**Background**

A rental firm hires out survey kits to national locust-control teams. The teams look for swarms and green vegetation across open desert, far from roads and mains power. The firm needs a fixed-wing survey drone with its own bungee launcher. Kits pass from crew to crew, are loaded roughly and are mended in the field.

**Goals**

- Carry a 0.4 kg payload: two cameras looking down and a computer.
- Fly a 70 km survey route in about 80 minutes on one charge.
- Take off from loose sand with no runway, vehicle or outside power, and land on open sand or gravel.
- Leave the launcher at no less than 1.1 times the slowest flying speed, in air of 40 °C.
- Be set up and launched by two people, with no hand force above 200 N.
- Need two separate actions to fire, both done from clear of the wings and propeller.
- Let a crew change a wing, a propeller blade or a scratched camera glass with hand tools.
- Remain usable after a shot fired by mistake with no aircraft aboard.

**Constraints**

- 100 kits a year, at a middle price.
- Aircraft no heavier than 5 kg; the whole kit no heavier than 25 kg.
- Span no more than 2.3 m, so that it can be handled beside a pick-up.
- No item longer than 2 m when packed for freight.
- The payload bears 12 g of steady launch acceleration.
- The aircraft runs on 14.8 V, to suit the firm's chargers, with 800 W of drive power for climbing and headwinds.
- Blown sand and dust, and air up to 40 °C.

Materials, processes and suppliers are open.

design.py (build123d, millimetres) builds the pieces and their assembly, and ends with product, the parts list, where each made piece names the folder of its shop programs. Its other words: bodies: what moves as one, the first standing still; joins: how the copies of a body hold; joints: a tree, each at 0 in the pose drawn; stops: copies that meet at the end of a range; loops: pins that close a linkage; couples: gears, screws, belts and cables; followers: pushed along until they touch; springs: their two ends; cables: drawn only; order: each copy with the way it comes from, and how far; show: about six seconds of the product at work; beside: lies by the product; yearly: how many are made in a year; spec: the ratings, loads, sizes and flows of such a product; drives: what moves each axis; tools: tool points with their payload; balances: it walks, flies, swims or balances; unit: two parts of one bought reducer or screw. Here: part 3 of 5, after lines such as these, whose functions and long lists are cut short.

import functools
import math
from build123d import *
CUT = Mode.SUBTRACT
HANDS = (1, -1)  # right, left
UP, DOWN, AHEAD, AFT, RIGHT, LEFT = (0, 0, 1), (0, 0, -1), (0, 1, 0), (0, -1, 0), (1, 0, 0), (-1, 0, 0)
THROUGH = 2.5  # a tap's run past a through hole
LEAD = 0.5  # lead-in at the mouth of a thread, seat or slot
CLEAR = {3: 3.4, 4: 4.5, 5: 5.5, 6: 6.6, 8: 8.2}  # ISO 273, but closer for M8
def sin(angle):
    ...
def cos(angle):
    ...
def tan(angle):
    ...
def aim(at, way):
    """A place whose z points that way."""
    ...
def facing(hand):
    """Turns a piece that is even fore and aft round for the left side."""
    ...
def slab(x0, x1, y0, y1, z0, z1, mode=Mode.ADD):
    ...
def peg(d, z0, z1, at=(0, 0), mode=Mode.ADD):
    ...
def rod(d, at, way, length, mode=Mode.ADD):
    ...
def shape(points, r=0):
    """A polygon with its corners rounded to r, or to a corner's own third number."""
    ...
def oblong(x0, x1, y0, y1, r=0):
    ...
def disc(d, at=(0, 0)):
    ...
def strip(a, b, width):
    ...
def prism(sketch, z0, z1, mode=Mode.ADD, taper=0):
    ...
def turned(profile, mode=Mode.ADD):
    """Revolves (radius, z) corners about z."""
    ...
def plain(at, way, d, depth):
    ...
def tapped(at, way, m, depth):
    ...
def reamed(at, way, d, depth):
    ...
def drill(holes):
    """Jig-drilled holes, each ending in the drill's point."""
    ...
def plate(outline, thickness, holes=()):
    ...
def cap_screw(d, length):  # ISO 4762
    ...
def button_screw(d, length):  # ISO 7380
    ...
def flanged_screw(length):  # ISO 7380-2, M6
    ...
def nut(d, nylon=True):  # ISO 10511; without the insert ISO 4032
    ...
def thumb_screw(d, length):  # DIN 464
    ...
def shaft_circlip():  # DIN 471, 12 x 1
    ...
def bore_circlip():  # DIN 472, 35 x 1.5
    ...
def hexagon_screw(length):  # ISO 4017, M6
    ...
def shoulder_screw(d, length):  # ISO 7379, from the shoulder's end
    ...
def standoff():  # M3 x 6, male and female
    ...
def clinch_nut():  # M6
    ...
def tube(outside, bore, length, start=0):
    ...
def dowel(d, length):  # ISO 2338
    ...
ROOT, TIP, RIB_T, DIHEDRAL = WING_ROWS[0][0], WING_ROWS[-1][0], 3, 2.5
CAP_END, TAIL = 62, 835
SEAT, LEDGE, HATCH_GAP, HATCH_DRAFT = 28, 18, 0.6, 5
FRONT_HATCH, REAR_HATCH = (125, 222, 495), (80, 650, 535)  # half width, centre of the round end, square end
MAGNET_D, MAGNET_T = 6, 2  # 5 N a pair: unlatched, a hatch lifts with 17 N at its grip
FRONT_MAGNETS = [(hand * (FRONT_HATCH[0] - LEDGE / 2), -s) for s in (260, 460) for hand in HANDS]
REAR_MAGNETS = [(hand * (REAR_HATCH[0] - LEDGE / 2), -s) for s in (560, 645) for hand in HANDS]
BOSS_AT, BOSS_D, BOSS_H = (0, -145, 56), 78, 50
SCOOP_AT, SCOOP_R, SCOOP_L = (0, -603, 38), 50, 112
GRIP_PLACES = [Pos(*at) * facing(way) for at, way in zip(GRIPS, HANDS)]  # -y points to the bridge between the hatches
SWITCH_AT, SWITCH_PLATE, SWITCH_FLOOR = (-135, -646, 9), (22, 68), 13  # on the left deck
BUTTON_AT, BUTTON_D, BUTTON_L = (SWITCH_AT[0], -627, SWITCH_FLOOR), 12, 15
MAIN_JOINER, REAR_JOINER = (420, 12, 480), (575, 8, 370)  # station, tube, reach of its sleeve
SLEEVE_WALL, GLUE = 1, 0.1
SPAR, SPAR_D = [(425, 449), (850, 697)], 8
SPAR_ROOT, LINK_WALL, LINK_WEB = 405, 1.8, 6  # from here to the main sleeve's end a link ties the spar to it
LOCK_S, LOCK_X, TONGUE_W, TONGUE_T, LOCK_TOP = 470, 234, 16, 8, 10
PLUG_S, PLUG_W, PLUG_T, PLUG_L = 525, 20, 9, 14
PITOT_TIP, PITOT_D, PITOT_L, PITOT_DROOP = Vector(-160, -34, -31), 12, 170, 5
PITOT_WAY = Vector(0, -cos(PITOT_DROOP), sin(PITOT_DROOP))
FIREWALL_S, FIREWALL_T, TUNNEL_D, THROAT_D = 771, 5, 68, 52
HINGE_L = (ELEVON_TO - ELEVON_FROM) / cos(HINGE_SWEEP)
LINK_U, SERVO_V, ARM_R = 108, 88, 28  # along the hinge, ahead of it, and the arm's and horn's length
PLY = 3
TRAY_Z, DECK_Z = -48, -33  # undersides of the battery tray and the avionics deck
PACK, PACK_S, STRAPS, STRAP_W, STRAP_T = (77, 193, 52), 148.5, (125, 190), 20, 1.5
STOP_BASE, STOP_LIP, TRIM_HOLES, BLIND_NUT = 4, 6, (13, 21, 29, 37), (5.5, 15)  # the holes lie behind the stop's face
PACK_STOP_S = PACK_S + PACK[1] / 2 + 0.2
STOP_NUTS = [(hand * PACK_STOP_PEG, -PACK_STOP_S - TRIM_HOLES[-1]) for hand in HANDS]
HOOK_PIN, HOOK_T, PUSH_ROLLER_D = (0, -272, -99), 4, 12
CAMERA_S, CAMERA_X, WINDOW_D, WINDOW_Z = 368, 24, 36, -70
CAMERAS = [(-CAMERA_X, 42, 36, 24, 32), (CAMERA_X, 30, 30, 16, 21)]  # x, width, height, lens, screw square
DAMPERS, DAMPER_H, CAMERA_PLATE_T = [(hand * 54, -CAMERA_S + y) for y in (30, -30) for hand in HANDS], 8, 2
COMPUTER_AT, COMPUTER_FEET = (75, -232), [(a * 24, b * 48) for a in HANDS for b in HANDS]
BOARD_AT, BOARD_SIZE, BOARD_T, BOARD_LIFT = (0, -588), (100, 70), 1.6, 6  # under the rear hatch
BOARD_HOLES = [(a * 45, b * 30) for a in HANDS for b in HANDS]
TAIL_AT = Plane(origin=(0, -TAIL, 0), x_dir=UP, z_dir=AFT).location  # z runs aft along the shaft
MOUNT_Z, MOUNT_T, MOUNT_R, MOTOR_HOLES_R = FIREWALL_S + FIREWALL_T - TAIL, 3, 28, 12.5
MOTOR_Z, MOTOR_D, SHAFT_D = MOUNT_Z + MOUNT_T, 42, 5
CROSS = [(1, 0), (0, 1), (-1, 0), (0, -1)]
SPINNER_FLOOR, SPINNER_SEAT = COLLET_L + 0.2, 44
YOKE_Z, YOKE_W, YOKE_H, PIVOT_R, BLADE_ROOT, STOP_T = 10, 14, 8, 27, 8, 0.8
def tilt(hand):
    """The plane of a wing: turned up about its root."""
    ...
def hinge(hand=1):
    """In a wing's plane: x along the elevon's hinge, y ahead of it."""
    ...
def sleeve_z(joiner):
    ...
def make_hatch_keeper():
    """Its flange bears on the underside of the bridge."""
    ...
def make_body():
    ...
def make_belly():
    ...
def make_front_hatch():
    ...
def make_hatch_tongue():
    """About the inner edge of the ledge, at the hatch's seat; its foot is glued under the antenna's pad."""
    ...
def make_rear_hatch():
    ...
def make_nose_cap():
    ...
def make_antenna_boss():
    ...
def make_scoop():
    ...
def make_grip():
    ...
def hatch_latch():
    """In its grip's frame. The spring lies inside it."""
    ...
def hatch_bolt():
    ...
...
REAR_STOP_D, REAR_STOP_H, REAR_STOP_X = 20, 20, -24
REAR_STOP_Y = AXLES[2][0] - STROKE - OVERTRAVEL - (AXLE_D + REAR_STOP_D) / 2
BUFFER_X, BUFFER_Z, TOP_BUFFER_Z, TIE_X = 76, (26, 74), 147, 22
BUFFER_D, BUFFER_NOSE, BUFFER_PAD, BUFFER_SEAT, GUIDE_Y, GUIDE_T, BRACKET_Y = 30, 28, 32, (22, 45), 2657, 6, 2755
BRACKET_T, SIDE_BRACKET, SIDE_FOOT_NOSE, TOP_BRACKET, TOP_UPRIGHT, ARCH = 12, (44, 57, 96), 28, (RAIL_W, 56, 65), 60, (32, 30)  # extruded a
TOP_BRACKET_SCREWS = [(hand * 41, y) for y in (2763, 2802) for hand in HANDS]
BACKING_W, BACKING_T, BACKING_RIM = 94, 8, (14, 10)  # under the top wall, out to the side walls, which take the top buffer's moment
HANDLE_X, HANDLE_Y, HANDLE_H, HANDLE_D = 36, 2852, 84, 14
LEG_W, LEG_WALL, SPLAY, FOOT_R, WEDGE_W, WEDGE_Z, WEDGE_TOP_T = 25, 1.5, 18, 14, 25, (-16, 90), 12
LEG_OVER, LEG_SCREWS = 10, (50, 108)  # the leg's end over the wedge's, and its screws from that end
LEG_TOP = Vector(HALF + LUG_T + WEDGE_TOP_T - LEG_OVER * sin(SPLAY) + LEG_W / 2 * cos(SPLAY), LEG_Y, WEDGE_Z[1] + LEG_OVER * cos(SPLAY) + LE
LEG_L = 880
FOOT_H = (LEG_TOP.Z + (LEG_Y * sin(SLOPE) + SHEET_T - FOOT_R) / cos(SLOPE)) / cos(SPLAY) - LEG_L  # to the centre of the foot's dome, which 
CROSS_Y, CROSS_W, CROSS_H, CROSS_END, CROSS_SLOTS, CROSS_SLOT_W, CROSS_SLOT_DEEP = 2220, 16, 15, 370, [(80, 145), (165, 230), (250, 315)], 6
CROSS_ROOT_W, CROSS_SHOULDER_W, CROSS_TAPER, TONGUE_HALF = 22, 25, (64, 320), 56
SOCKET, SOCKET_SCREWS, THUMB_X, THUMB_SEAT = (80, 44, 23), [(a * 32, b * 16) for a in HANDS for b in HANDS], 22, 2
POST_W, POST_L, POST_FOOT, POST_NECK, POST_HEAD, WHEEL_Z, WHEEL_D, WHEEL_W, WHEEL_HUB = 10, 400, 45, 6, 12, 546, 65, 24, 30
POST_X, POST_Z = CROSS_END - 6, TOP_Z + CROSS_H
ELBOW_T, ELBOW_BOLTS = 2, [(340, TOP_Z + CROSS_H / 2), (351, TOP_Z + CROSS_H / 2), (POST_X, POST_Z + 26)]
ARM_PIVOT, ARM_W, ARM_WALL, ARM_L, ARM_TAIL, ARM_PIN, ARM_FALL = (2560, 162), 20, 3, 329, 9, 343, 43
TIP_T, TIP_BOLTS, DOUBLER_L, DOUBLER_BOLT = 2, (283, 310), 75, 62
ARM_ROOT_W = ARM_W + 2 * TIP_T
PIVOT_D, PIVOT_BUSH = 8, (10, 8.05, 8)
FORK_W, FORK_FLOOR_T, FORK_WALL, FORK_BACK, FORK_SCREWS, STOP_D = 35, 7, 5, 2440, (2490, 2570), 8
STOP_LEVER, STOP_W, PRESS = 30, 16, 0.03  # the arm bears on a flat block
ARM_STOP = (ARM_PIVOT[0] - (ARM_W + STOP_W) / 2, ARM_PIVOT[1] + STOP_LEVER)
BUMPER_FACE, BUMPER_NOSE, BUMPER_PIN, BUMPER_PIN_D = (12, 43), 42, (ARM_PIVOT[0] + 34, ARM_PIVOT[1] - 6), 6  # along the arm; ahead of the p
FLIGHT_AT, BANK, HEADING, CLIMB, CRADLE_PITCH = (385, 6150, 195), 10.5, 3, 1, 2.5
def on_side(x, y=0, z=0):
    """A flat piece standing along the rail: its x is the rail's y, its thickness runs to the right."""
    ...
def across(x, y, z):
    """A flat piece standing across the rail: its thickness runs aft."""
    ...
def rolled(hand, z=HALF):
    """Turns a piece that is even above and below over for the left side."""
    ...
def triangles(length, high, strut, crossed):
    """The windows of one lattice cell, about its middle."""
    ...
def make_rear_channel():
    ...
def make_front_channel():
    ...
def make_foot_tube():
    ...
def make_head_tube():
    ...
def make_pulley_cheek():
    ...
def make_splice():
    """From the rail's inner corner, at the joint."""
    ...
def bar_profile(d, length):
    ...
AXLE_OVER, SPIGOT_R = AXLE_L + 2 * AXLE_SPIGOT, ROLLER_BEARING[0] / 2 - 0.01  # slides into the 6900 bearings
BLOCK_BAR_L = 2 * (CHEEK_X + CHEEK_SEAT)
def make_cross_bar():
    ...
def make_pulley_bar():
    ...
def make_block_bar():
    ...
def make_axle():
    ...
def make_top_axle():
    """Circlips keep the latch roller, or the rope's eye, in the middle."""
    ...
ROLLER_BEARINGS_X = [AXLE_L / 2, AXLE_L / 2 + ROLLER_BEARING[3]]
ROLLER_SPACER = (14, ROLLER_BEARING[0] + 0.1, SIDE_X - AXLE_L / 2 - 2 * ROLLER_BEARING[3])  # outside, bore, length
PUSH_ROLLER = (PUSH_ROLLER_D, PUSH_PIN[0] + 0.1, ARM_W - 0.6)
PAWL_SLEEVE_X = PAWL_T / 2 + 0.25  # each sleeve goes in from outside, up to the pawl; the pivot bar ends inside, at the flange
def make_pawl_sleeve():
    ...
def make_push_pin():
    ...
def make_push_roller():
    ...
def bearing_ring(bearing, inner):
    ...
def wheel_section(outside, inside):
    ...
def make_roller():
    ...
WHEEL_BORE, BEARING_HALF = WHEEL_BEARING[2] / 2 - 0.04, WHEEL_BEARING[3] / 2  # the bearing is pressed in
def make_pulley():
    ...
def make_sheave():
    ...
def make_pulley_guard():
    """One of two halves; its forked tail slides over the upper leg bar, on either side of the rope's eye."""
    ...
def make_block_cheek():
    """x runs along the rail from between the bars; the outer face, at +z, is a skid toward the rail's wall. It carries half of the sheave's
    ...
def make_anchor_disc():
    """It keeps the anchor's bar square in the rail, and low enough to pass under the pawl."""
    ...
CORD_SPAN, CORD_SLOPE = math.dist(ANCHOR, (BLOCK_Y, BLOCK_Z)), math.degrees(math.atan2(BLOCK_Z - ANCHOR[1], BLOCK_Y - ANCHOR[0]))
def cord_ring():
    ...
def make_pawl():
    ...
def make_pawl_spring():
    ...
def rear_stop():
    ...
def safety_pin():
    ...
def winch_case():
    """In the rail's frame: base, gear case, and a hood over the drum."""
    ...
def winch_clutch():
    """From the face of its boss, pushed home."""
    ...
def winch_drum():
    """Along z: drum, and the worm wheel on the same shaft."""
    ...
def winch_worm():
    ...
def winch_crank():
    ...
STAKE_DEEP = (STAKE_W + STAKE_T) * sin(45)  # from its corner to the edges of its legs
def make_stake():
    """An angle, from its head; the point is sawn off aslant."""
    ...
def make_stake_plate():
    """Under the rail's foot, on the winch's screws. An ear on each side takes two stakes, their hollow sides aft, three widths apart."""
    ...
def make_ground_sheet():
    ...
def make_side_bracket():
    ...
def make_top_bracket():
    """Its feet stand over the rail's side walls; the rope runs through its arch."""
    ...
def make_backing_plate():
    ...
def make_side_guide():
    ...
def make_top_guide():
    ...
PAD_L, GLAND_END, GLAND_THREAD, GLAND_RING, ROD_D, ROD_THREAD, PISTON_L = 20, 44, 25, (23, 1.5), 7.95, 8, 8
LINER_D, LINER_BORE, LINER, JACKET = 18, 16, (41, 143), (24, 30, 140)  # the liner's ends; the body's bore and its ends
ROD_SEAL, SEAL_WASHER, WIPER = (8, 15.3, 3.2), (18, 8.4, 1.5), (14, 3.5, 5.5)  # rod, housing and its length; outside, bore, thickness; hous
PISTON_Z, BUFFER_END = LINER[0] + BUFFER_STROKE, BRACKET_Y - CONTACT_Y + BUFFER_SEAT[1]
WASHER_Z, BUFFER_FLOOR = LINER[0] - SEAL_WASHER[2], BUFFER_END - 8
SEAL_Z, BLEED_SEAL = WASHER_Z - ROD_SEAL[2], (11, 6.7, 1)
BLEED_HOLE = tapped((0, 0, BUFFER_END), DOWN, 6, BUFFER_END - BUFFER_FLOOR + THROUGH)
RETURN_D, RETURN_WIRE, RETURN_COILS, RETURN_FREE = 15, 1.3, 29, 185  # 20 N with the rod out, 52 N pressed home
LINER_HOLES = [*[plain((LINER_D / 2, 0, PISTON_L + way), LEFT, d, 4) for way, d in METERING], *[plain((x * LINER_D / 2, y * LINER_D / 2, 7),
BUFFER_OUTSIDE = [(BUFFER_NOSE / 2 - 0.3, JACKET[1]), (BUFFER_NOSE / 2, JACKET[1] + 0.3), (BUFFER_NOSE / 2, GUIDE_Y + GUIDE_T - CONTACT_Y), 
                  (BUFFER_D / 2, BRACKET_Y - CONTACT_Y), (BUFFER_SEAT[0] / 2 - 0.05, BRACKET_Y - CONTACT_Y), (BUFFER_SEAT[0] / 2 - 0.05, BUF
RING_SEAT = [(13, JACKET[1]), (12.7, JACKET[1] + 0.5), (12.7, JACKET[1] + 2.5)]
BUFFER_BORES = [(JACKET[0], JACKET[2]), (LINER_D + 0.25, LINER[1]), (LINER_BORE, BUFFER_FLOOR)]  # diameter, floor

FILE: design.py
GLAND_FLANGE = JACKET[1] - 0.2  # the gland seats on the liner
GLAND_OUTSIDE = [(BUFFER_NOSE / 2 - 1, PAD_L), (BUFFER_NOSE / 2, PAD_L + 1), (BUFFER_NOSE / 2, GLAND_FLANGE), (GLAND_THREAD / 2, GLAND_FLANGE), (GLAND_THREAD / 2, GLAND_END - 0.6), (GLAND_THREAD / 2 - 0.6, GLAND_END)]
GLAND_GROOVE, GLAND_BORE = (GLAND_RING[0], GLAND_FLANGE, GLAND_FLANGE + 2.15), 8.03
GLAND_INSIDE = [(ROD_SEAL[1] / 2, SEAL_Z), (ROD_SEAL[1] / 2, WASHER_Z), (LINER_D / 2 + 0.05, WASHER_Z), (LINER_D / 2 + 0.05, GLAND_END - LEAD), (LINER_D / 2 + 0.05 + LEAD, GLAND_END)]
WIPER_SEAT = [(WIPER[0] / 2 + LEAD, PAD_L), (WIPER[0] / 2, PAD_L + LEAD), (WIPER[0] / 2, PAD_L + WIPER[2]), (GLAND_BORE / 2, PAD_L + WIPER[2])]
GLAND_HOLES = [plain((hand * 10.5, 0, PAD_L), UP, 3, 4) for hand in HANDS]  # for a pin spanner
ROD_L, ROD_RELIEF = PISTON_Z - PAD_L + 2 * ROD_THREAD, (4.6, 1.6)
ROD_END = [(2.4, 0), (3, 0.6), (3, ROD_THREAD), (ROD_D / 2 - 0.3, ROD_THREAD), (ROD_D / 2, ROD_THREAD + 0.8)]  # M6, and a lead-in for the seal
PISTON_D, PISTON_HOLE = LINER_BORE - 0.07, tapped((0, 0, PISTON_L), DOWN, 6, PISTON_L + THROUGH)  # countersunk toward the spring; the rod's shoulder seats on the flat face


def make_buffer_body():
    thread = [(GLAND_THREAD / 2, RING_SEAT[-1][1]), (GLAND_THREAD / 2, GLAND_END + 2), (JACKET[0] / 2, GLAND_END + 2)]
    with BuildPart() as body:
        turned([(0, JACKET[1]), *BUFFER_OUTSIDE, (0, BUFFER_END)])
        turned([(0, JACKET[1]), *RING_SEAT, *thread, (0, GLAND_END + 2)], CUT)
        for d, floor in BUFFER_BORES:
            peg(d, JACKET[1], floor, mode=CUT)
        drill([BLEED_HOLE])
    return body.part


def make_buffer_liner():
    with BuildPart() as liner:
        add(tube(LINER_D, LINER_BORE, LINER[1] - LINER[0]))
        drill(LINER_HOLES)
    return liner.part


def make_buffer_gland():
    with BuildPart() as gland:
        add(wheel_section(GLAND_OUTSIDE, [*WIPER_SEAT, (GLAND_BORE / 2, SEAL_Z), *GLAND_INSIDE]))
        add(tube(BUFFER_NOSE, GLAND_GROOVE[0], GLAND_GROOVE[2] - GLAND_GROOVE[1], GLAND_GROOVE[1]), mode=CUT)
        drill(GLAND_HOLES)
    return gland.part


def make_buffer_plunger():
    with BuildPart() as plunger:
        turned([(0, 0), *ROD_END, *[(r, ROD_L - z) for r, z in ROD_END[::-1]], (0, ROD_L)])
        for start in (ROD_THREAD - ROD_RELIEF[1], ROD_L - ROD_THREAD):
            add(tube(ROD_D, *ROD_RELIEF, start), mode=CUT)
    return plunger.part


def make_buffer_piston():
    with BuildPart() as piston:
        turned([(0, 0), *bar_profile(PISTON_D, PISTON_L), (0, PISTON_L)])
        drill([PISTON_HOLE])
    return piston.part


def make_buffer_spring():
    return tube(RETURN_D, RETURN_D - 2 * RETURN_WIRE, BUFFER_FLOOR - PISTON_Z - PISTON_L)


def buffer_sponge():
    """Closed cells that make room for the rod; the oil runs back along the open side."""
    with BuildPart() as sponge:
        add(tube(JACKET[0] - 0.2, LINER_D + GLUE, 82, 56))
        slab(4, 20, -20, 20, 0, LINER[1], CUT)
    return sponge.part


def rod_seal():
    """A stepped PTFE ring, and the O-ring behind it."""
    r, out, length = ROD_SEAL[0] / 2, ROD_SEAL[1] / 2, ROD_SEAL[2]
    with BuildPart() as seal:
        turned([(r + 0.2, 0), (r + 1.4, 0), (r + 1.4, 0.3), (out + 0.3, 0.3, 1.2), (out + 0.3, length - 0.2, 1.2), (r + 0.5, length - 0.2), (r + 0.5, 2.1), (r - 0.1, 2.1)])
    return seal.part


def rod_wiper():
    """From the floor of its seat."""
    r, out, case = ROD_SEAL[0] / 2, WIPER[0] / 2 + 0.05, WIPER[1]
    with BuildPart() as wiper:
        turned([(out - 1.2, 0), (out, 0), (out, case), (r + 1.4, case), (r + 0.4, case + 1.5), (r - 0.2, case + 1.5), (r + 0.6, case - 1), (out - 1.2, case - 1)])
    return wiper.part


def o_ring(bore, cord):
    with BuildPart() as ring:
        Torus((bore + cord) / 2, cord / 2)
    return ring.part


def buffer_pad():
    with BuildPart() as part:
        turned([(0, 0), (BUFFER_PAD / 2, 0, 3), (BUFFER_PAD / 2, 10), (BUFFER_PAD / 2 - 2, 11), (BUFFER_PAD / 2, 12), (BUFFER_PAD / 2, PAD_L, 1), (3, PAD_L), (3, PAD_L - 9), (0, PAD_L - 9)])
    return part.part


def handle():
    with BuildPart() as part:
        with BuildLine(Plane.XZ):
            FilletPolyline((-HANDLE_X, 0), (-HANDLE_X, HANDLE_H - HANDLE_D / 2), (HANDLE_X, HANDLE_H - HANDLE_D / 2), (HANDLE_X, 0), radius=18)
        with BuildSketch():
            with Locations((-HANDLE_X, 0)):
                Circle(HANDLE_D / 2)
        sweep()
        for hand in HANDS:
            peg(6, 0, 13, (hand * HANDLE_X, 0), CUT)
    return part.part


WEDGE_H, WEDGE_SEAT, WEDGE_BORE = WEDGE_Z[1] - WEDGE_Z[0], 6, 12
WEDGE_OUTLINE = [(0, WEDGE_Z[0]), (WEDGE_TOP_T + WEDGE_H * tan(SPLAY), WEDGE_Z[0]), (WEDGE_TOP_T, WEDGE_Z[1]), (0, WEDGE_Z[1])]
WEDGE_HOLES = [tapped((WEDGE_TOP_T + (at - LEG_OVER) * sin(SPLAY), 0, WEDGE_Z[1] - (at - LEG_OVER) * cos(SPLAY)), (-cos(SPLAY), 0, -sin(SPLAY)), 6, 13) for at in LEG_SCREWS]


def make_leg_wedge():
    with BuildPart() as wedge:
        extrude(Plane.XZ * shape(WEDGE_OUTLINE), amount=WEDGE_W / 2, both=True)
        for z in LEG_BARS_Z:
            rod(CLEAR[6], (0, 0, z), RIGHT, 60, CUT)
            rod(WEDGE_BORE, (WEDGE_SEAT, 0, z), RIGHT, 60, CUT)
        drill(WEDGE_HOLES)
    return wedge.part


def square_tube(width, wall, z0, z1, holes):
    with BuildPart() as part:
        prism(centred((0, 0), (width, width), wall), z0, z1)
        if wall:
            slab(wall - width / 2, width / 2 - wall, wall - width / 2, width / 2 - wall, z0, z1, CUT)
        drill(holes)
    return part.part


LEG_SLEEVE = (10, 6.2, LEG_W - LEG_WALL)  # passes the outer wall, so the screw doesn't crush the tube
LEG_HOLES = [plain((LEG_W / 2, 0, -at), LEFT, d, depth) for at in LEG_SCREWS for d, depth in ((CLEAR[6], LEG_W + 1), (LEG_SLEEVE[0] + 0.2, 4))]


def make_leg_sleeve():
    return tube(*LEG_SLEEVE)


def make_leg():
    return square_tube(LEG_W, LEG_WALL, -LEG_L, 0, LEG_HOLES)


def tube_plug(domed):
    a, b = LEG_W / 2, LEG_W / 2 - LEG_WALL + 0.02  # tight in the tube
    with BuildPart() as plug:
        slab(-b, b, -b, b, -14, 0)
        slab(2 - b, b - 2, 2 - b, b - 2, -14, 0, CUT)
        slab(-a, a, -a, a, 0, 4)
        if domed:
            turned([(0, 4), (FOOT_R - 2, 4), (FOOT_R, 8), (FOOT_R, FOOT_H + FOOT_R, FOOT_R - 0.01), (0, FOOT_H + FOOT_R)])
    return plug.part


# ---------------------------------------------------------------- carriage

SIDE_PLATE_HOLES = [*[tapped((y - CARRIAGE[0], SIDE_TOP if y > TONGUE_ROOT else TONGUE_Z, SIDE_T / 2), AFT, 3, 12.5) for y in TOP_SCREWS_Y], *[tapped((y - CARRIAGE[0], z, SIDE_T), DOWN, 5, SIDE_T + THROUGH) for y, z in STRIKER_SCREWS],
                    *[plain((y - CARRIAGE[0], z, SIDE_T), DOWN, ROLLER_BEARING[0] + 0.1, SIDE_T + 1) for y, z in AXLES]]


def side_plate_outline():
    (rear, low), (front, _) = AXLES[2:]
    with BuildSketch() as side:
        add(shape([(TONGUE_ROOT + 1, SIDE_TOP), (TONGUE_ROOT + 1, TONGUE_Z), (CARRIAGE[0], TONGUE_Z), (CARRIAGE[0], 0, 6), (rear - 10, low - 11, 9), (rear + 10, low - 11, 9), (rear + 25, 2, 6), (front - 25, 2, 6), (front - 10, low - 11, 9), (front + 10, low - 11, 9),
                   (front + 25, 2, 6), (CARRIAGE[1], 2, 4), (CARRIAGE[1], SIDE_TOP)]))
        for y0, y1 in BAYS:
            for window in triangles(y1 - y0, BAY_Z[1] - BAY_Z[0], BAY_STRUT, False):
                add(window.moved(Pos((y0 + y1) / 2, sum(BAY_Z) / 2) * Rot(0, 180, 0)), mode=CUT)
    return side.sketch.moved(Pos(-CARRIAGE[0], 0))


def make_side_plate():
    return plate(side_plate_outline(), SIDE_T, SIDE_PLATE_HOLES)


TOP_PLATE_WINDOWS = {2345: 42, 2410: 42, 2475: 42, 2535: 30}  # place: length
TOP_SCREWS = [(hand * (SIDE_X + SIDE_T / 2), y) for y in TOP_SCREWS_Y for hand in HANDS]


def top_plate_outline():
    wide, tongue, back = SIDE_X + SIDE_T + 2, TONGUE_HALF, CROSS_Y - SOCKET[1] / 2
    edge = [(SOCKET[0] / 2, back, 2), (SOCKET[0] / 2, CROSS_Y - 12, 6), (tongue, CROSS_Y, 6), (tongue, CROSS_Y + 45, 20), (wide, CARRIAGE[0], 8), (wide, CARRIAGE[1], 3)]
    with BuildSketch() as top:
        add(shape(edge + [(-x, y, r) for x, y, r in edge[::-1]]))
        for hand in HANDS:
            for y, length in TOP_PLATE_WINDOWS.items():
                add(centred((hand * 37, y), (22, length), 6), mode=CUT)
        with Locations(*TOP_SCREWS):
            Circle(CLEAR[3] / 2, mode=CUT)
        with Locations(*[(x, CROSS_Y + y) for x, y in SOCKET_SCREWS]):
            Circle(CLEAR[4] / 2, mode=CUT)
        with Locations(*[(0, y) for y in FORK_SCREWS]):
            Circle(CLEAR[6] / 2, mode=CUT)
    return top.sketch.moved(Pos(0, -CARRIAGE[0]))


def make_top_plate():
    with BuildPart() as top:
        prism(top_plate_outline(), 0, TONGUE_DEEP)
        slab(-RAIL_W, RAIL_W, TONGUE_ROOT - CARRIAGE[0], CARRIAGE[1] - CARRIAGE[0], 0, TONGUE_DEEP - TOP_T, CUT)
    return top.part


STRIKER_FOOT, STRIKER_EAR, STRIKER_CORNER = CONTACT_Y - STRIKER_BACK, STRIKER_OUT - SIDE_X - SIDE_T, 22  # extruded angle
STRIKER_HOLES = [plain((STRIKER_T, CONTACT_Y - y, z - HALF), LEFT, CLEAR[5], STRIKER_T + 1) for y, z in STRIKER_SCREWS]


def striker_ear_outline():
    half = STRIKER_H / 2
    return Plane.XZ * shape([(0, -half), (STRIKER_EAR, -half, STRIKER_CORNER), (STRIKER_EAR, half, STRIKER_CORNER), (0, half)])


def make_striker():
    """From the side plate's face and the face that meets the buffers; y runs aft."""
    with BuildPart() as striker:
        slab(0, STRIKER_T, 0, STRIKER_FOOT, -STRIKER_H / 2, STRIKER_H / 2)
        extrude(striker_ear_outline(), amount=STRIKER_T, dir=AHEAD)
        drill(STRIKER_HOLES)
    return striker.part


SOCKET_SLOT = (CROSS_ROOT_W + 0.3, CROSS_H + 0.3)
SOCKET_HOLES = [*[tapped((x, y, 0), UP, 4, 14) for x, y in SOCKET_SCREWS], *[tapped((hand * THUMB_X, 0, SOCKET[2]), DOWN, 5, SOCKET[2] - CROSS_H + THROUGH) for hand in HANDS]]


def socket_slot_outline():
    """Flared at both ends, where the cross arms go in, and running out past the socket."""
    end, half = SOCKET[0] / 2, SOCKET_SLOT[0] / 2
    flank = [(end - 1.5, half), (end + 6, half + 7.5 * tan(30)), (end + 16, half + 7.5 * tan(30))]
    side = [(-x, y) for x, y in flank[::-1]] + flank
    return shape(side + [(x, -y) for x, y in side[::-1]])


def make_socket():
    with BuildPart() as socket:
        prism(centred((0, 0), SOCKET[:2], 2), 0, SOCKET[2])
        prism(socket_slot_outline(), 0, SOCKET_SLOT[1], CUT)
        drill(SOCKET_HOLES)
    return socket.part


CROSS_ARM_HOLES = [*[plain((x, CROSS_W / 2, CROSS_H / 2), AFT, CLEAR[3], CROSS_W + 1) for x, _ in ELBOW_BOLTS[:2]], plain((POST_X, 0, CROSS_H), DOWN, CLEAR[6], CROSS_H + 1),
                   plain((THUMB_X, 0, CROSS_H), DOWN, 5.2, THUMB_SEAT - 0.05)]  # the thumb screw's tip enters the last, so the arm can't slide out


def cross_arm_outline():
    """It tapers from a shoulder near the socket, so that it bends evenly."""
    shoulder, neck = CROSS_TAPER
    edge = [(0, CROSS_ROOT_W / 2, 1), (shoulder - 6, CROSS_ROOT_W / 2, 12), (shoulder, CROSS_SHOULDER_W / 2, 6), (neck, CROSS_W / 2, 0), (CROSS_END, CROSS_W / 2, 0)]
    return shape(edge + [(x, -y, r) for x, y, r in edge[::-1]])


def make_cross_arm():
    with BuildPart() as arm:
        prism(cross_arm_outline(), 0, CROSS_H)
        for x0, x1 in CROSS_SLOTS:
            prism(strip((x0, 0), (x1, 0), CROSS_SLOT_W), CROSS_H - CROSS_SLOT_DEEP, CROSS_H, CUT)
        drill(CROSS_ARM_HOLES)
    return arm.part


POST_HOLES = [tapped((0, 0, POST_W / 2), AHEAD, 6, 18), plain((CROSS_W / 2, ELBOW_BOLTS[2][1] - POST_Z, POST_W / 2), LEFT, CLEAR[3], CROSS_W + 1),
              tapped((0, WHEEL_Z - POST_Z, POST_W), DOWN, 5, POST_W + THROUGH)]  # from the outer face, so the wheel screw's shoulder seats on a flat one


def post_outline():
    """x runs along the rail. It tapers, to be light at the top and strong at the foot."""
    edge = [(CROSS_W / 2, 0), (CROSS_W / 2, POST_FOOT), (POST_NECK / 2, POST_L - 35, 40), (POST_HEAD / 2, POST_L - 18, 10), (POST_HEAD / 2, POST_L, 3)]
    return shape(edge + [(-x, *rest) for x, *rest in edge[::-1]])


def make_post():
    return plate(post_outline(), POST_W, POST_HOLES)


def elbow_outline():
    """From the cross arm's lower outer corner."""
    with BuildSketch() as elbow:
        add(shape([(0, 0), (0, CROSS_H + 33), (-12, CROSS_H + 33), (-16, CROSS_H, 4), (-37, CROSS_H), (-37, 0)], 2))
        with Locations(*[(x - CROSS_END, z - TOP_Z) for x, z in ELBOW_BOLTS]):
            Circle(CLEAR[3] / 2, mode=CUT)
    return elbow.sketch


def make_elbow_cheek():
    return plate(elbow_outline(), ELBOW_T)


def wheel_hub():
    with BuildPart() as hub:
        turned([(3.1, 0), (6, 0), (6, 3), (WHEEL_HUB / 2, 1), (WHEEL_HUB / 2, WHEEL_W - 1), (6, WHEEL_W - 3), (6, WHEEL_W), (3.1, WHEEL_W)])
    return hub.part


def wheel_tyre():
    with BuildPart() as tyre:
        turned([(WHEEL_HUB / 2, 1), (WHEEL_D / 2, 1, 10), (WHEEL_D / 2, WHEEL_W - 1, 10), (WHEEL_HUB / 2, WHEEL_W - 1)])
    return tyre.part


FORK_OUTLINE = [(y - ARM_PIVOT[0], z - TOP_Z, r) for y, z, r in [(FORK_BACK, TOP_Z, 0), (CONTACT_Y, TOP_Z, 0), (CONTACT_Y, 171, 4), (2574, 175, 20), (2550, 201, 8), (2530, 201, 8), (2510, 164, 20), (FORK_BACK, TOP_Z + FORK_FLOOR_T + 2, 0)]]
FORK_SLOT, FORK_SLOT_R = ARM_ROOT_W + 0.4, 8.5
FORK_CROSS_HOLES = [reamed((FORK_W / 2, y - ARM_PIVOT[0], z - TOP_Z), LEFT, d, FORK_W + 1) for (y, z), d in ((ARM_PIVOT, PIVOT_D + 0.03), (ARM_STOP, STOP_D - PRESS), (BUMPER_PIN, BUMPER_PIN_D - PRESS))]
FORK_HOLES = [*FORK_CROSS_HOLES, plain((0, FORK_SCREWS[0] - ARM_PIVOT[0], 0), UP, CLEAR[6], FORK_FLOOR_T + 1), tapped((0, FORK_SCREWS[1] - ARM_PIVOT[0], 0), UP, 6, FORK_FLOOR_T + THROUGH)]


def fork_slot_outline():
    """Open aft; the wall that shuts it ahead backs the bumper and strikes the top buffer."""
    return oblong(-FORK_SLOT / 2, FORK_SLOT / 2, FORK_OUTLINE[0][0] - FORK_SLOT_R - 1, FORK_OUTLINE[1][0] - FORK_WALL, FORK_SLOT_R)


def make_arm_fork():
    with BuildPart() as fork:
        extrude(Plane.YZ * shape(FORK_OUTLINE), amount=FORK_W / 2, both=True)
        prism(fork_slot_outline(), FORK_FLOOR_T, 100, CUT)
        drill(FORK_HOLES)
    return fork.part


STOP_BLOCK_HOLES = [reamed((0, 0, ARM_ROOT_W), DOWN, STOP_D - PRESS, ARM_ROOT_W + 1)]


def make_stop_block():
    return square_tube(STOP_W, 0, 0, ARM_ROOT_W, STOP_BLOCK_HOLES)


BUMPER_HOLES = [plain((BUMPER_PIN[0] - ARM_PIVOT[0], BUMPER_PIN[1] - ARM_PIVOT[1], ARM_W), DOWN, BUMPER_PIN_D, ARM_W + 1)]


def bumper_outline():
    """About the arm's pivot; x runs along the rail."""
    floor = TOP_Z + FORK_FLOOR_T - ARM_PIVOT[1]
    near, far = ((r * sin(ARM_FALL) + ARM_W / 2 * cos(ARM_FALL), r * cos(ARM_FALL) - ARM_W / 2 * sin(ARM_FALL)) for r in BUMPER_FACE)
    return shape([(near[0], floor), (BUMPER_NOSE, floor), (BUMPER_NOSE, 12), far, near], 1.5)


def make_arm_bumper():
    return plate(bumper_outline(), ARM_W, BUMPER_HOLES)


ARM_HOLES = [reamed((ARM_W / 2, 0, 0), LEFT, PIVOT_BUSH[0] - PRESS, ARM_W + 1), *[plain((ARM_W / 2, 0, at), LEFT, CLEAR[4], ARM_W + 1) for at in (DOUBLER_BOLT, *TIP_BOLTS)]]
DOUBLER_HOLES = [reamed((0, 0, TIP_T), DOWN, PIVOT_BUSH[0] - PRESS, TIP_T + 1)]


def make_push_arm():
    return square_tube(ARM_W, ARM_WALL, -ARM_TAIL, ARM_L - ARM_TAIL, ARM_HOLES)


def doubler_outline():
    """About the pivot."""
    return oblong(-ARM_W / 2, ARM_W / 2, -ARM_TAIL, DOUBLER_L, 4) - disc(CLEAR[4], (0, DOUBLER_BOLT))


def make_arm_doubler():
    return plate(doubler_outline(), TIP_T, DOUBLER_HOLES)


def tip_outline():
    """About the pin."""
    with BuildSketch() as tip:
        add(shape([(-8, TIP_BOLTS[0] - ARM_PIN - 8), (8, TIP_BOLTS[0] - ARM_PIN - 8), (8, -22), (18, -6), (8, 7.5), (-8, 7.5)], 4))
        Circle(CLEAR[5] / 2, mode=CUT)
        for at in TIP_BOLTS:
            add(disc(CLEAR[4], (0, at - ARM_PIN)), mode=CUT)
    return tip.sketch


def make_arm_tip():
    return plate(tip_outline(), TIP_T)


# ================================================================ PLACES

RAIL = Location((0, 0, SHEET_T), (SLOPE, 0, 0))
HOOKED = Pos(*HOOK_PIN).inverse()
AIR = RAIL * Pos(*FLIGHT_AT) * Rot(0, 0, HEADING) * Rot(0, BANK, 0) * Rot(CLIMB, 0, 0) * HOOKED
CRADLED = RAIL * Pos(0, ARM_PIVOT[0], ARM_PIVOT[1] + ARM_PIN) * Rot(CRADLE_PITCH, 0, 0) * HOOKED
WORLD = Location()
HUB = AIR * TAIL_AT
WINGS = [AIR * tilt(hand) for hand in HANDS]

HINGES = [wing * hinge(hand) for wing, hand in zip(WINGS, HANDS)]
ARM = RAIL * Pos(0, *ARM_PIVOT) * Rot(-ARM_FALL, 0, 0)
LATCH_ROLLER = RAIL * aim((-LATCH_BEARING[3] / 2, *AXLES[0]), RIGHT)
CRADLES = [RAIL * Pos(0, CROSS_Y, 0) * facing(hand) for hand in HANDS]
BIPOD = [RAIL * Pos(0, LEG_Y, 0) * facing(hand) for hand in HANDS]
LEGS = [side * Pos(LEG_TOP.X, 0, LEG_TOP.Z) * Rot(0, -SPLAY, 0) for side in BIPOD]
BLADES = [HUB * facing(hand) * Pos(PIVOT_R, 0, YOKE_Z + YOKE_H / 2) for hand in HANDS]
BLOCK_AXES = [(BLOCK_Y, BLOCK_Z), (BLOCK_Y + BLOCK_BARS, BLOCK_Z)]
ROPE_WHEELS = [PULLEY_AT, BLOCK_AXES[1]]
BUFFERS = [(hand * BUFFER_X, z) for hand in HANDS for z in BUFFER_Z] + [(0, TOP_BUFFER_Z)]
TIES = [(hand * BUFFER_X, HALF) for hand in HANDS] + [(hand * TIE_X, TOP_BUFFER_Z) for hand in HANDS]
MAGNETS, HATCH_NOSE = FRONT_MAGNETS + REAR_MAGNETS, FRONT_HATCH[0] - FRONT_HATCH[1]
BOARD_Z = DECK_TOP + BOARD_LIFT
STANDOFFS = [(at[0] + x, at[1] + y, z) for at, holes, z in ((BOARD_AT, BOARD_HOLES, DECK_TOP), (COMPUTER_AT, COMPUTER_FEET, TRAY_TOP)) for x, y in holes]
WHEEL_FACE = POST_X - POST_W / 2
SPAR_ENDS = [[Vector(hand * x, on_spar(x).Y, 0) for x in (SPAR_ROOT, SPAR[1][0])] for hand in HANDS]
SAFETY_PIN_AT = (181, -640, SHEET_T + 3)
BEYOND = Pos(195, 560, 0) * Rot(0, 0, -18)
STAKES = [BEYOND * Pos(x, 0, STAKE_DEEP) * Rot(-90, 0, 0) * Rot(0, 0, 45) for x in (0, 75, 150, 225)]
CRANK_AT = BEYOND * Pos(15, STAKE_L + 120, 11) * Rot(0, 0, 90) * Rot(90, 0, 0)
DASHPOTS = [RAIL * Plane(origin=(x, CONTACT_Y, z), x_dir=UP, z_dir=AHEAD).location for x, z in BUFFERS]
PUSH_ROLLER_AT = ARM * aim((-PUSH_ROLLER[2] / 2, 0, ARM_PIN), RIGHT)
SOCKETS = [(name, (UNIT_AT[name][0] + x, UNIT_AT[name][1] + y, UNIT_AT[name][2] + high + 1)) for name, (_, _, high, places) in UNITS.items() for x, y in places]
SOCKETS += [(name, (spec[0], -CAMERA_S - 8, CAMERA_Z + spec[2] + 1)) for name, spec in zip(("Single band camera", "Colour camera"), CAMERAS)]


def crosswise(x, axes, frame=RAIL):
    """Along each axis, from x toward the right."""
    return [frame * aim((x, y, z), RIGHT) for y, z in axes]


def outward(x, axes, frame=RAIL):
    """At both ends of each axis, facing outward."""
    return [frame * aim((hand * x, y, z), (hand, 0, 0)) for y, z in axes for hand in HANDS]


def level(frame, points, z, way=UP):
    return [frame * aim((x, y, z), way) for x, y in points]


def splice_places(inset):
    """Of the splice's screws, facing outward: rear length first, and in each the floor before the sides."""
    floor, sides = level(RAIL, SPLICE_FLOOR_SCREWS, inset, DOWN), outward(HALF - inset, SPLICE_SIDE_SCREWS)
    return floor[:2] + sides[:4] + floor[2:] + sides[4:]


def in_wings(u, v, z):
    """In each wing: along the hinge, ahead of it and above it."""
    return [frame * Pos(hand * u, v, z) for frame, hand in zip(HINGES, HANDS)]


def handed(places):
    return [place * facing(hand) for place, hand in zip(places, HANDS)]


def cross(r):
    return [(x * r, y * r) for x, y in CROSS]


def carbon_tube(d, length):
    return tube(d, d - 2, length)


def joiner_sleeve(joiner, length):
    return tube(joiner[1] + 2 * SLEEVE_WALL, joiner[1] + 0.2, length)


def joiner_axis(joiner):
    return [(-joiner[0], sleeve_z(joiner))]


ELEVON_ENDS = [frame * aim((hand * u, 0, 0), (hand * way, 0, 0)) for frame, hand in zip(HINGES, HANDS) for u, way in ((0, 1), (HINGE_L, -1))]
HINGE_BLOCKS = [frame * Pos(hand * u, 0, 0) * facing(hand * way) for frame, hand in zip(HINGES, HANDS) for u, way in ((0, 1), (HINGE_L, -1))]
CLEVISES = [place * Pos(0, v, 0) * facing(way) for place in in_wings(LINK_U, 0, ARM_R) for v, way in ((0, 1), (SERVO_V, -1))]
LOCKS = handed([AIR * Pos(hand * LOCK_X, -LOCK_S, 0) for hand in HANDS])
ROOT_PLUGS = handed([AIR * Pos(hand * ROOT, -PLUG_S, 0) for hand in HANDS])
PITOT = AIR * aim(PITOT_TIP, PITOT_WAY)
PACK_PLUG = AIR * Pos(*PACK_PLUG_AT) * Rot(0, 0, 180)

if __name__ == "__main__":
    assembly = Compound(children=[
        Pos(*SHEET_AT, 0) * make_ground_sheet(),  # Ground sheet-1
        Pos(*SAFETY_PIN_AT) * safety_pin(),  # Safety pin-1
        CRANK_AT * winch_crank(),  # Winch crank-1
        *[place * make_stake() for place in STAKES],  # Stake
        RAIL * make_rear_channel(),  # Rear channel-1
        RAIL * make_front_channel(),  # Front channel-1
        RAIL * make_foot_tube(),  # Foot tube-1
        RAIL * make_head_tube(),  # Head tube-1
        *[RAIL * Pos(0, RAIL_JOINT, RAIL_T) * facing(hand) * Pos(INSIDE, 0, 0) * make_splice() for hand in HANDS],  # Splice
        *[place * Rot(180, 0, 0) * clinch_nut() for place in splice_places(RAIL_T + SPLICE_T)],  # Splice nut
        *[place * button_screw(6, 10) for place in splice_places(0)],  # Splice screw
        RAIL * Pos(REAR_STOP_X, REAR_STOP_Y, RAIL_T) * nut(6),  # Rear stop nut-1
        RAIL * Pos(REAR_STOP_X, REAR_STOP_Y, 0) * rear_stop(),  # Rear stop-1
        RAIL * winch_case(),  # Winch case-1
        RAIL * aim((0, *DRUM_AT), RIGHT) * winch_drum(),  # Winch drum-1
        RAIL * Pos(*WORM_AT, DRUM_AT[1]) * winch_worm(),  # Winch worm-1
        RAIL * aim(CLUTCH_AT, AFT) * winch_clutch(),  # Winch clutch-1
        RAIL * Pos(0, 0, -STAKE_PLATE_T) * make_stake_plate(),  # Stake plate-1
        *[place * cap_screw(6, 16) for place in level(RAIL, WINCH_SCREWS, -STAKE_PLATE_T, DOWN)],  # Winch screw
        *[place * make_cross_bar() for place in crosswise(-HALF, BARS)],  # Cross bar
        *[place * tube(18, 6.4, 1.6) for place in outward(HALF, [FAIRLEAD])],  # Bar washer
        *[place * button_screw(6, 16) for place in outward(HALF + 1.6, [FAIRLEAD]) + outward(HALF + PAWL_FLANGE_T, [PAWL_PIVOT]) + outward(HALF + LUG_T, [PULLEY_AT])],  # Bar screw
        RAIL * aim((-HALF, *PULLEY_AT), RIGHT) * make_pulley_bar(),  # Pulley bar-1
        *[RAIL * on_side(x, *PULLEY_AT) * make_pulley_cheek() for x in (HALF, -HALF - LUG_T)],  # Pulley cheek
        *[RAIL * rolled(hand, PULLEY_AT[1]) * on_side(0, PULLEY_AT[0]) * make_pulley_guard() for hand in HANDS],  # Pulley guard
        *[place * make_pawl_sleeve() for place in outward(PAWL_SLEEVE_X, [PAWL_PIVOT])],  # Pawl sleeve
        RAIL * on_side(-PAWL_T / 2, *PAWL_PIVOT) * make_pawl(),  # Pawl-1
        RAIL * Pos(0, SPRING_Y, SPRING_Z) * make_pawl_spring(),  # Pawl spring-1
        RAIL * Pos(0, SPRING_Y, RAIL_W) * button_screw(6, 12),  # Spring seat screw-1
        RAIL * aim((0, SPRING_Y, RAIL_W - RAIL_T), DOWN) * nut(6),  # Spring seat nut-1
        *[RAIL * on_side(hand * CORD_X, *ANCHOR) * Rot(0, 0, CORD_SLOPE - 90) * cord_ring() for hand in HANDS],  # Shock cord
        *[RAIL * rolled(hand, BLOCK_Z) * on_side(CHEEK_X, BLOCK_Y + BLOCK_BARS / 2) * make_block_cheek() for hand in HANDS],  # Block cheek
        *[place * make_block_bar() for place in crosswise(-BLOCK_BAR_L / 2, [*BLOCK_AXES, ANCHOR])],  # Block bar
        *[place * make_anchor_disc() for place in outward(CHEEK_X, [ANCHOR])],  # Anchor disc
        *[place * tube(18, 6.4, 1.6) for place in outward(BLOCK_BAR_L / 2, [*BLOCK_AXES, ANCHOR])],  # Block washer
        *[place * button_screw(6, 16) for place in outward(BLOCK_BAR_L / 2 + 1.6, [*BLOCK_AXES, ANCHOR])],  # Block screw
        RAIL * aim((0, *BLOCK_AXES[1]), RIGHT) * make_sheave(),  # Sheave-1
        RAIL * aim((0, *PULLEY_AT), RIGHT) * make_pulley(),  # Pulley-1
        *[place * bearing_ring(WHEEL_BEARING, True) for place in crosswise(-BEARING_HALF, ROPE_WHEELS)],  # Pulley bearing inner
        *[place * bearing_ring(WHEEL_BEARING, False) for place in crosswise(-BEARING_HALF, ROPE_WHEELS)],  # Pulley bearing outer
        *[place * bore_circlip() for place in crosswise(BEARING_HALF, ROPE_WHEELS)],  # Pulley circlip
        *[RAIL * rolled(hand) * Pos(HALF, BRACKET_Y, 0) * make_side_bracket() for hand in HANDS],  # Side bracket
        *[place * cap_screw(6, 25) for place in outward(HALF + BRACKET_T, BRACKET_BARS)],  # Side bracket screw
        RAIL * Pos(0, BRACKET_Y, RAIL_W) * make_top_bracket(),  # Top bracket-1
        RAIL * Pos(0, BRACKET_Y, RAIL_W - RAIL_T - BACKING_T) * make_backing_plate(),  # Backing plate-1
        *[place * cap_screw(5, 25) for place in level(RAIL, TOP_BRACKET_SCREWS, RAIL_W + BRACKET_T)],  # Top bracket screw
        *[place * make_buffer_body() for place in DASHPOTS],  # Buffer body
        *[place * Pos(0, 0, LINER[0]) * make_buffer_liner() for place in DASHPOTS],  # Buffer liner
        *[place * buffer_sponge() for place in DASHPOTS],  # Buffer sponge
        *[place * make_buffer_gland() for place in DASHPOTS],  # Buffer gland
        *[place * Pos(0, 0, sum(GLAND_GROOVE[1:]) / 2) * o_ring(*GLAND_RING) for place in DASHPOTS],  # Buffer ring
        *[place * Pos(0, 0, SEAL_Z) * rod_seal() for place in DASHPOTS],  # Buffer seal
        *[place * tube(*SEAL_WASHER, WASHER_Z) for place in DASHPOTS],  # Buffer shim
        *[place * Pos(0, 0, PAD_L + WIPER[2]) * Rot(180, 0, 0) * rod_wiper() for place in DASHPOTS],  # Buffer wiper
        *[place * tube(*BLEED_SEAL, BUFFER_END) for place in DASHPOTS],  # Bleed seal
        *[place * Pos(0, 0, BUFFER_END + BLEED_SEAL[2]) * hexagon_screw(8) for place in DASHPOTS],  # Bleed screw
        *[place * Pos(0, 0, PISTON_Z + PISTON_L) * make_buffer_spring() for place in DASHPOTS],  # Buffer spring
        *[place * Pos(0, 0, PISTON_Z) * make_buffer_piston() for place in DASHPOTS],  # Buffer piston
        *[place * Pos(0, 0, PAD_L - ROD_THREAD) * make_buffer_plunger() for place in DASHPOTS],  # Buffer plunger
        *[place * buffer_pad() for place in DASHPOTS],  # Buffer pad
        *[RAIL * across(hand * BUFFER_X, GUIDE_Y + GUIDE_T, HALF) * make_side_guide() for hand in HANDS],  # Side guide
        RAIL * across(0, GUIDE_Y + GUIDE_T, TOP_BUFFER_Z) * make_top_guide(),  # Top guide-1
        *[RAIL * aim((x, GUIDE_Y, z), AFT) * cap_screw(5, 110) for x, z in TIES],  # Tie screw
        RAIL * Pos(0, HANDLE_Y, RAIL_W) * handle(),  # Handle-1
        *[RAIL * aim((hand * HANDLE_X, HANDLE_Y, RAIL_W - RAIL_T), DOWN) * cap_screw(6, 12) for hand in HANDS],  # Handle screw
        *[side * Pos(HALF + LUG_T, 0, 0) * make_leg_wedge() for side in BIPOD],  # Leg wedge
        *[place * cap_screw(6, 25) for place in outward(HALF + LUG_T + WEDGE_SEAT, LEG_BARS)],  # Wedge screw
        *[leg * make_leg() for leg in LEGS],  # Leg
        *[leg * aim((LEG_W / 2, 0, -at), LEFT) * make_leg_sleeve() for leg in LEGS for at in LEG_SCREWS],  # Leg sleeve
        *[leg * aim((LEG_W / 2, 0, -at), RIGHT) * button_screw(6, 35) for leg in LEGS for at in LEG_SCREWS],  # Leg screw
        *[leg * tube_plug(False) for leg in LEGS],  # Leg cap
        *[leg * Pos(0, 0, -LEG_L) * Rot(180, 0, 0) * tube_plug(True) for leg in LEGS],  # Foot

        *[RAIL * on_side(x, CARRIAGE[0]) * make_side_plate() for x in (SIDE_X, -SIDE_X - SIDE_T)],  # Side plate
        RAIL * Pos(0, CARRIAGE[0], TONGUE_Z) * make_top_plate(),  # Top plate-1
        *[place * cap_screw(3, 16) for place in level(RAIL, TOP_SCREWS, TOP_Z)],  # Top plate screw
        *[place * make_top_axle() for place in crosswise(-AXLE_OVER / 2, AXLES[:2])],  # Top axle
        *[place * make_axle() for place in crosswise(-AXLE_OVER / 2, AXLES[2:])],  # Axle
        LATCH_ROLLER * bearing_ring(LATCH_BEARING, True),  # Latch bearing inner-1
        LATCH_ROLLER * bearing_ring(LATCH_BEARING, False),  # Latch bearing outer-1
        *[place * tube(18, AXLE_D + 0.1, SHIM_T) for place in outward(CLIP_X - SHIM_T, AXLES[:1])],  # Latch shim
        *[place * shaft_circlip() for place in outward(CLIP_X, AXLES[:2])],  # Axle circlip
        *[place * make_roller() for place in outward(ROLLER_X, AXLES)],  # Roller
        *[place * bearing_ring(ROLLER_BEARING, True) for x in ROLLER_BEARINGS_X for place in outward(x, AXLES)],  # Roller bearing inner
        *[place * bearing_ring(ROLLER_BEARING, False) for x in ROLLER_BEARINGS_X for place in outward(x, AXLES)],  # Roller bearing outer
        *[place * tube(*ROLLER_SPACER) for place in outward(SIDE_X - ROLLER_SPACER[2], AXLES)],  # Roller spacer
        *[place * flanged_screw(12) for place in outward(SIDE_X + SIDE_T, AXLES)],  # Axle screw
        *[RAIL * rolled(hand) * Pos(SIDE_X + SIDE_T, CONTACT_Y, 0) * Rot(180, 0, 0) * make_striker() for hand in HANDS],  # Striker
        *[place * cap_screw(5, 12) for place in outward(SIDE_X + SIDE_T + STRIKER_T, STRIKER_SCREWS)],  # Striker screw
        RAIL * Pos(0, CROSS_Y, TOP_Z) * make_socket(),  # Socket-1
        *[place * cap_screw(4, 20) for place in level(CRADLES[0], SOCKET_SCREWS, TONGUE_Z, DOWN)],  # Socket screw
        *[side * Pos(THUMB_X, 0, POST_Z - THUMB_SEAT + 12) * thumb_screw(5, 12) for side in CRADLES],  # Thumb screw
        *[side * Pos(0, 0, TOP_Z) * make_cross_arm() for side in CRADLES],  # Cross arm
        *[side * on_side(WHEEL_FACE, 0, POST_Z) * make_post() for side in CRADLES],  # Post
        *[side * aim((POST_X, 0, TOP_Z), DOWN) * cap_screw(6, 30) for side in CRADLES],  # Post screw
        *[side * across(CROSS_END, y, TOP_Z) * make_elbow_cheek() for side in CRADLES for y in (-CROSS_W / 2, CROSS_W / 2 + ELBOW_T)],  # Elbow cheek
        *[side * aim((x, -CROSS_W / 2 - ELBOW_T, z), AFT) * button_screw(3, 25) for side in CRADLES for x, z in ELBOW_BOLTS],  # Elbow bolt
        *[side * aim((x, CROSS_W / 2 + ELBOW_T, z), AHEAD) * nut(3) for side in CRADLES for x, z in ELBOW_BOLTS],  # Elbow nut
        *[side * aim((WHEEL_FACE, 0, WHEEL_Z), LEFT) * shoulder_screw(6, 25) for side in CRADLES],  # Wheel screw
        *[side * aim((WHEEL_FACE - 0.5, 0, WHEEL_Z), LEFT) * wheel_hub() for side in CRADLES],  # Wheel hub
        *[side * aim((WHEEL_FACE - 0.5, 0, WHEEL_Z), LEFT) * wheel_tyre() for side in CRADLES],  # Wheel tyre
        RAIL * Pos(0, ARM_PIVOT[0], TOP_Z) * make_arm_fork(),  # Arm fork-1
        RAIL * Pos(0, FORK_SCREWS[0], TOP_Z + FORK_FLOOR_T) * cap_screw(6, 20),  # Fork bolt-1
        RAIL * aim((0, FORK_SCREWS[0], SIDE_TOP), DOWN) * nut(6),  # Fork nut-1
        RAIL * aim((0, FORK_SCREWS[1], SIDE_TOP), DOWN) * button_screw(6, 12),  # Fork screw-1
        RAIL * aim((-FORK_W / 2, *ARM_STOP), RIGHT) * dowel(STOP_D, FORK_W),  # Arm stop-1
        RAIL * on_side(-ARM_ROOT_W / 2, *ARM_STOP) * make_stop_block(),  # Stop block-1
        RAIL * on_side(-ARM_W / 2, *ARM_PIVOT) * make_arm_bumper(),  # Arm bumper-1
        RAIL * aim((-FORK_W / 2, *BUMPER_PIN), RIGHT) * dowel(BUMPER_PIN_D, FORK_W),  # Bumper pin-1
        ARM * aim((FORK_W / 2, 0, 0), LEFT) * shoulder_screw(PIVOT_D, FORK_W),  # Arm pivot-1
        ARM * aim((FORK_W / 2, 0, 0), RIGHT) * tube(12, 6.4, 1.6),  # Arm pivot washer-1
        ARM * aim((FORK_W / 2 + 1.6, 0, 0), RIGHT) * nut(6),  # Arm pivot nut-1
        ARM * make_push_arm(),  # Push arm-1
        *[ARM * facing(hand) * on_side(ARM_W / 2) * make_arm_doubler() for hand in HANDS],  # Arm doubler
        *[place * tube(*PIVOT_BUSH) for place in outward(ARM_ROOT_W / 2 - PIVOT_BUSH[2], [(0, 0)], ARM)],  # Pivot bush
        *[ARM * on_side(x, 0, ARM_PIN) * make_arm_tip() for x in (ARM_W / 2, -ARM_W / 2 - TIP_T)],  # Arm tip
        *[ARM * aim((-ARM_W / 2 - TIP_T, 0, at), LEFT) * button_screw(4, 30) for at in (*TIP_BOLTS, DOUBLER_BOLT)],  # Tip bolt
        *[ARM * aim((ARM_W / 2 + TIP_T, 0, at), RIGHT) * nut(4) for at in (*TIP_BOLTS, DOUBLER_BOLT)],  # Tip nut
        ARM * aim((-ARM_W / 2, 0, ARM_PIN), RIGHT) * make_push_pin(),  # Push pin-1
        PUSH_ROLLER_AT * make_push_roller(),  # Push roller-1
        ARM * aim((-ARM_W / 2 - TIP_T, 0, ARM_PIN), LEFT) * button_screw(5, 30),  # Push pin bolt-1
        ARM * aim((ARM_W / 2 + TIP_T, 0, ARM_PIN), RIGHT) * nut(5),  # Push pin nut-1

        AIR * make_body(),  # Body-1
        AIR * make_belly(),  # Belly-1
        AIR * make_nose_cap(),  # Nose cap-1
        AIR * make_front_hatch(),  # Front hatch-1
        AIR * Pos(0, HATCH_NOSE - LEDGE, SEAT) * make_hatch_tongue(),  # Hatch tongue-1
        AIR * make_rear_hatch(),  # Rear hatch-1
        AIR * Pos(*BOSS_AT) * make_antenna_boss(),  # Antenna boss-1
        AIR * Pos(*BOSS_AT) * satellite_receiver(),  # Satellite receiver-1
        AIR * Pos(*SCOOP_AT) * Rot(0, 0, 180) * make_scoop(),  # Scoop-1
        *[AIR * place * make_grip() for place in GRIP_PLACES],  # Grip

        *[AIR * place * hatch_latch() for place in GRIP_PLACES],  # Hatch latch
        *[AIR * place * hatch_bolt() for place in GRIP_PLACES],  # Hatch bolt
        AIR * make_hatch_keeper(),  # Hatch keeper-1
        AIR * make_switch_plate(),  # Switch plate-1
        AIR * Pos(*BUTTON_AT) * arming_button(),  # Arming button-1
        AIR * Pos(*BUTTON_AT[:2], SWITCH_AT[2]) * panel_nut(),  # Panel nut-1
        *[place * tube(MAGNET_D, 0, MAGNET_T) for place in level(AIR, MAGNETS, SEAT - MAGNET_T)],  # Seat magnet
        *[place * tube(MAGNET_D, 0, MAGNET_T) for place in level(AIR, MAGNETS, SEAT)],  # Hatch magnet
        PITOT * make_pitot_sleeve(),  # Pitot sleeve-1
        PITOT * pitot_probe(),  # Pitot probe-1
        *[AIR * Pos(hand * CAMERA_X, -CAMERA_S, WINDOW_Z) * tube(WINDOW_D, 0, 2) for hand in HANDS],  # Window
        AIR * Pos(0, 0, TRAY_Z) * make_tray(),  # Tray-1
        AIR * on_side(-HOOK_T / 2) * make_hook(),  # Hook-1
        *[place * damper() for place in level(AIR, DAMPERS, TRAY_TOP)],  # Damper
        *[place * nut(3, False) for place in level(AIR, DAMPERS, TRAY_Z, DOWN) + level(AIR, DAMPERS, CAMERA_Z)],  # Damper nut
        AIR * Pos(0, 0, TRAY_TOP + DAMPER_H) * make_camera_plate(),  # Camera plate-1
        AIR * Pos(CAMERAS[0][0], -CAMERA_S, CAMERA_Z) * camera(CAMERAS[0]),  # Single band camera-1
        AIR * Pos(CAMERAS[1][0], -CAMERA_S, CAMERA_Z) * camera(CAMERAS[1]),  # Colour camera-1
        *[place * button_screw(3, 6) for spec in CAMERAS for place in level(AIR, camera_screws(spec), CAMERA_Z - CAMERA_PLATE_T, DOWN)],  # Camera screw
        AIR * Pos(*UNIT_AT["Computer"]) * unit("Computer"),  # Computer-1
        AIR * Pos(*UNIT_AT["Airspeed sensor"]) * unit("Airspeed sensor"),  # Airspeed sensor-1
        AIR * Pos(0, -PACK_S, TRAY_TOP) * pack(),  # Battery-1
        AIR * Pos(0, -PACK_STOP_S, TRAY_TOP) * make_pack_stop(),  # Pack stop-1
        *[place * blind_nut() for place in level(AIR, STOP_NUTS, TRAY_Z)],  # Pack stop nut
        *[place * button_screw(4, 8) for place in level(AIR, STOP_NUTS, TRAY_TOP + STOP_BASE)],  # Pack stop screw
        *[AIR * Pos(0, -s, TRAY_TOP) * strap() for s in STRAPS],  # Battery strap
        PACK_PLUG * pack_connector(True),  # Supply plug-1
        PACK_PLUG * pack_connector(False),  # Battery plug-1
        AIR * Pos(0, 0, DECK_Z) * make_deck(),  # Deck-1
        AIR * Pos(*UNIT_AT["Autopilot"][:2], DECK_TOP) * make_autopilot_pad(),  # Autopilot pad-1
        AIR * Pos(*UNIT_AT["Autopilot"]) * unit("Autopilot"),  # Autopilot-1
        AIR * Pos(*UNIT_AT["Telemetry radio"]) * unit("Telemetry radio"),  # Telemetry radio-1
        AIR * Pos(*UNIT_AT["Receiver"]) * unit("Receiver"),  # Receiver-1
        AIR * Pos(*UNIT_AT["Speed controller"]) * unit("Speed controller"),  # Speed controller-1
        AIR * Pos(*BOARD_AT, BOARD_Z) * make_power_board(),  # Power board-1
        *[AIR * Pos(*at) * standoff() for at in STANDOFFS],  # Standoff
        *[AIR * Pos(*at) * aim((0, 0, -PLY), DOWN) * nut(3, False) for at in STANDOFFS],  # Standoff nut
        *[AIR * Pos(*at) * Pos(0, 0, BOARD_LIFT + BOARD_T) * button_screw(3, 5) for at in STANDOFFS],  # Board screw
        *[AIR * Pos(*at) * signal_plug() for _, at in SOCKETS],  # Signal plug

        HUB * Pos(0, 0, FIREWALL_S - TAIL) * make_firewall(),  # Firewall-1
        HUB * Pos(0, 0, MOUNT_Z) * make_motor_mount(),  # Motor mount-1
        *[place * cap_screw(3, 8) for place in level(HUB, cross(MOUNT_R), MOTOR_Z)],  # Mount screw
        *[place * cap_screw(3, 8) for place in level(HUB, cross(MOTOR_HOLES_R), MOUNT_Z, DOWN)],  # Motor screw
        HUB * Pos(0, 0, MOTOR_Z) * motor_stator(),  # Motor stator-1
        HUB * Pos(0, 0, MOTOR_Z) * motor_rotor(),  # Motor rotor-1
        HUB * make_collet(),  # Collet-1
        HUB * make_backplate(),  # Backplate-1
        HUB * Pos(0, 0, YOKE_Z) * make_yoke(),  # Yoke-1
        HUB * Pos(0, 0, YOKE_Z + YOKE_H) * make_stop_plate(),  # Stop plate-1
        HUB * Pos(0, 0, YOKE_Z + YOKE_H + STOP_T) * tube(16, 8.4, 1.6),  # Hub washer-1
        HUB * Pos(0, 0, YOKE_Z + YOKE_H + STOP_T + 1.6) * nut(8, False),  # Hub nut-1
        HUB * make_spinner(),  # Spinner-1
        HUB * Pos(0, 0, SPINNER_SEAT) * cap_screw(3, 14),  # Spinner screw-1
        *[place * blade() for place in BLADES],  # Blade
        *[place * aim((0, YOKE_W / 2, 0), AHEAD) * cap_screw(3, 20) for place in BLADES],  # Blade bolt
        *[place * aim((0, -YOKE_W / 2, 0), AFT) * nut(3) for place in BLADES],  # Blade nut

        *[place * carbon_tube(MAIN_JOINER[1], 2 * MAIN_JOINER[2]) for place in crosswise(-MAIN_JOINER[2], joiner_axis(MAIN_JOINER), AIR)],  # Main joiner
        *[place * carbon_tube(REAR_JOINER[1], 2 * REAR_JOINER[2]) for place in crosswise(-REAR_JOINER[2], joiner_axis(REAR_JOINER), AIR)],  # Rear joiner
        *[place * joiner_sleeve(MAIN_JOINER, 2 * (ROOT - GLUE)) for place in crosswise(GLUE - ROOT, joiner_axis(MAIN_JOINER), AIR)],  # Main body sleeve
        *[place * joiner_sleeve(REAR_JOINER, 2 * (ROOT - GLUE)) for place in crosswise(GLUE - ROOT, joiner_axis(REAR_JOINER), AIR)],  # Rear body sleeve
        *[place * joiner_sleeve(MAIN_JOINER, MAIN_JOINER[2] - ROOT) for place in outward(ROOT + GLUE, joiner_axis(MAIN_JOINER), AIR)],  # Main wing sleeve
        *[place * joiner_sleeve(REAR_JOINER, REAR_JOINER[2] - ROOT) for place in outward(ROOT + GLUE, joiner_axis(REAR_JOINER), AIR)],  # Rear wing sleeve
        *[AIR * on_side(x) * make_root_rib() for x in (ROOT - RIB_T, -ROOT, ROOT, -ROOT - RIB_T)],  # Root rib
        *[place * make_lock_block() for place in LOCKS],  # Lock block
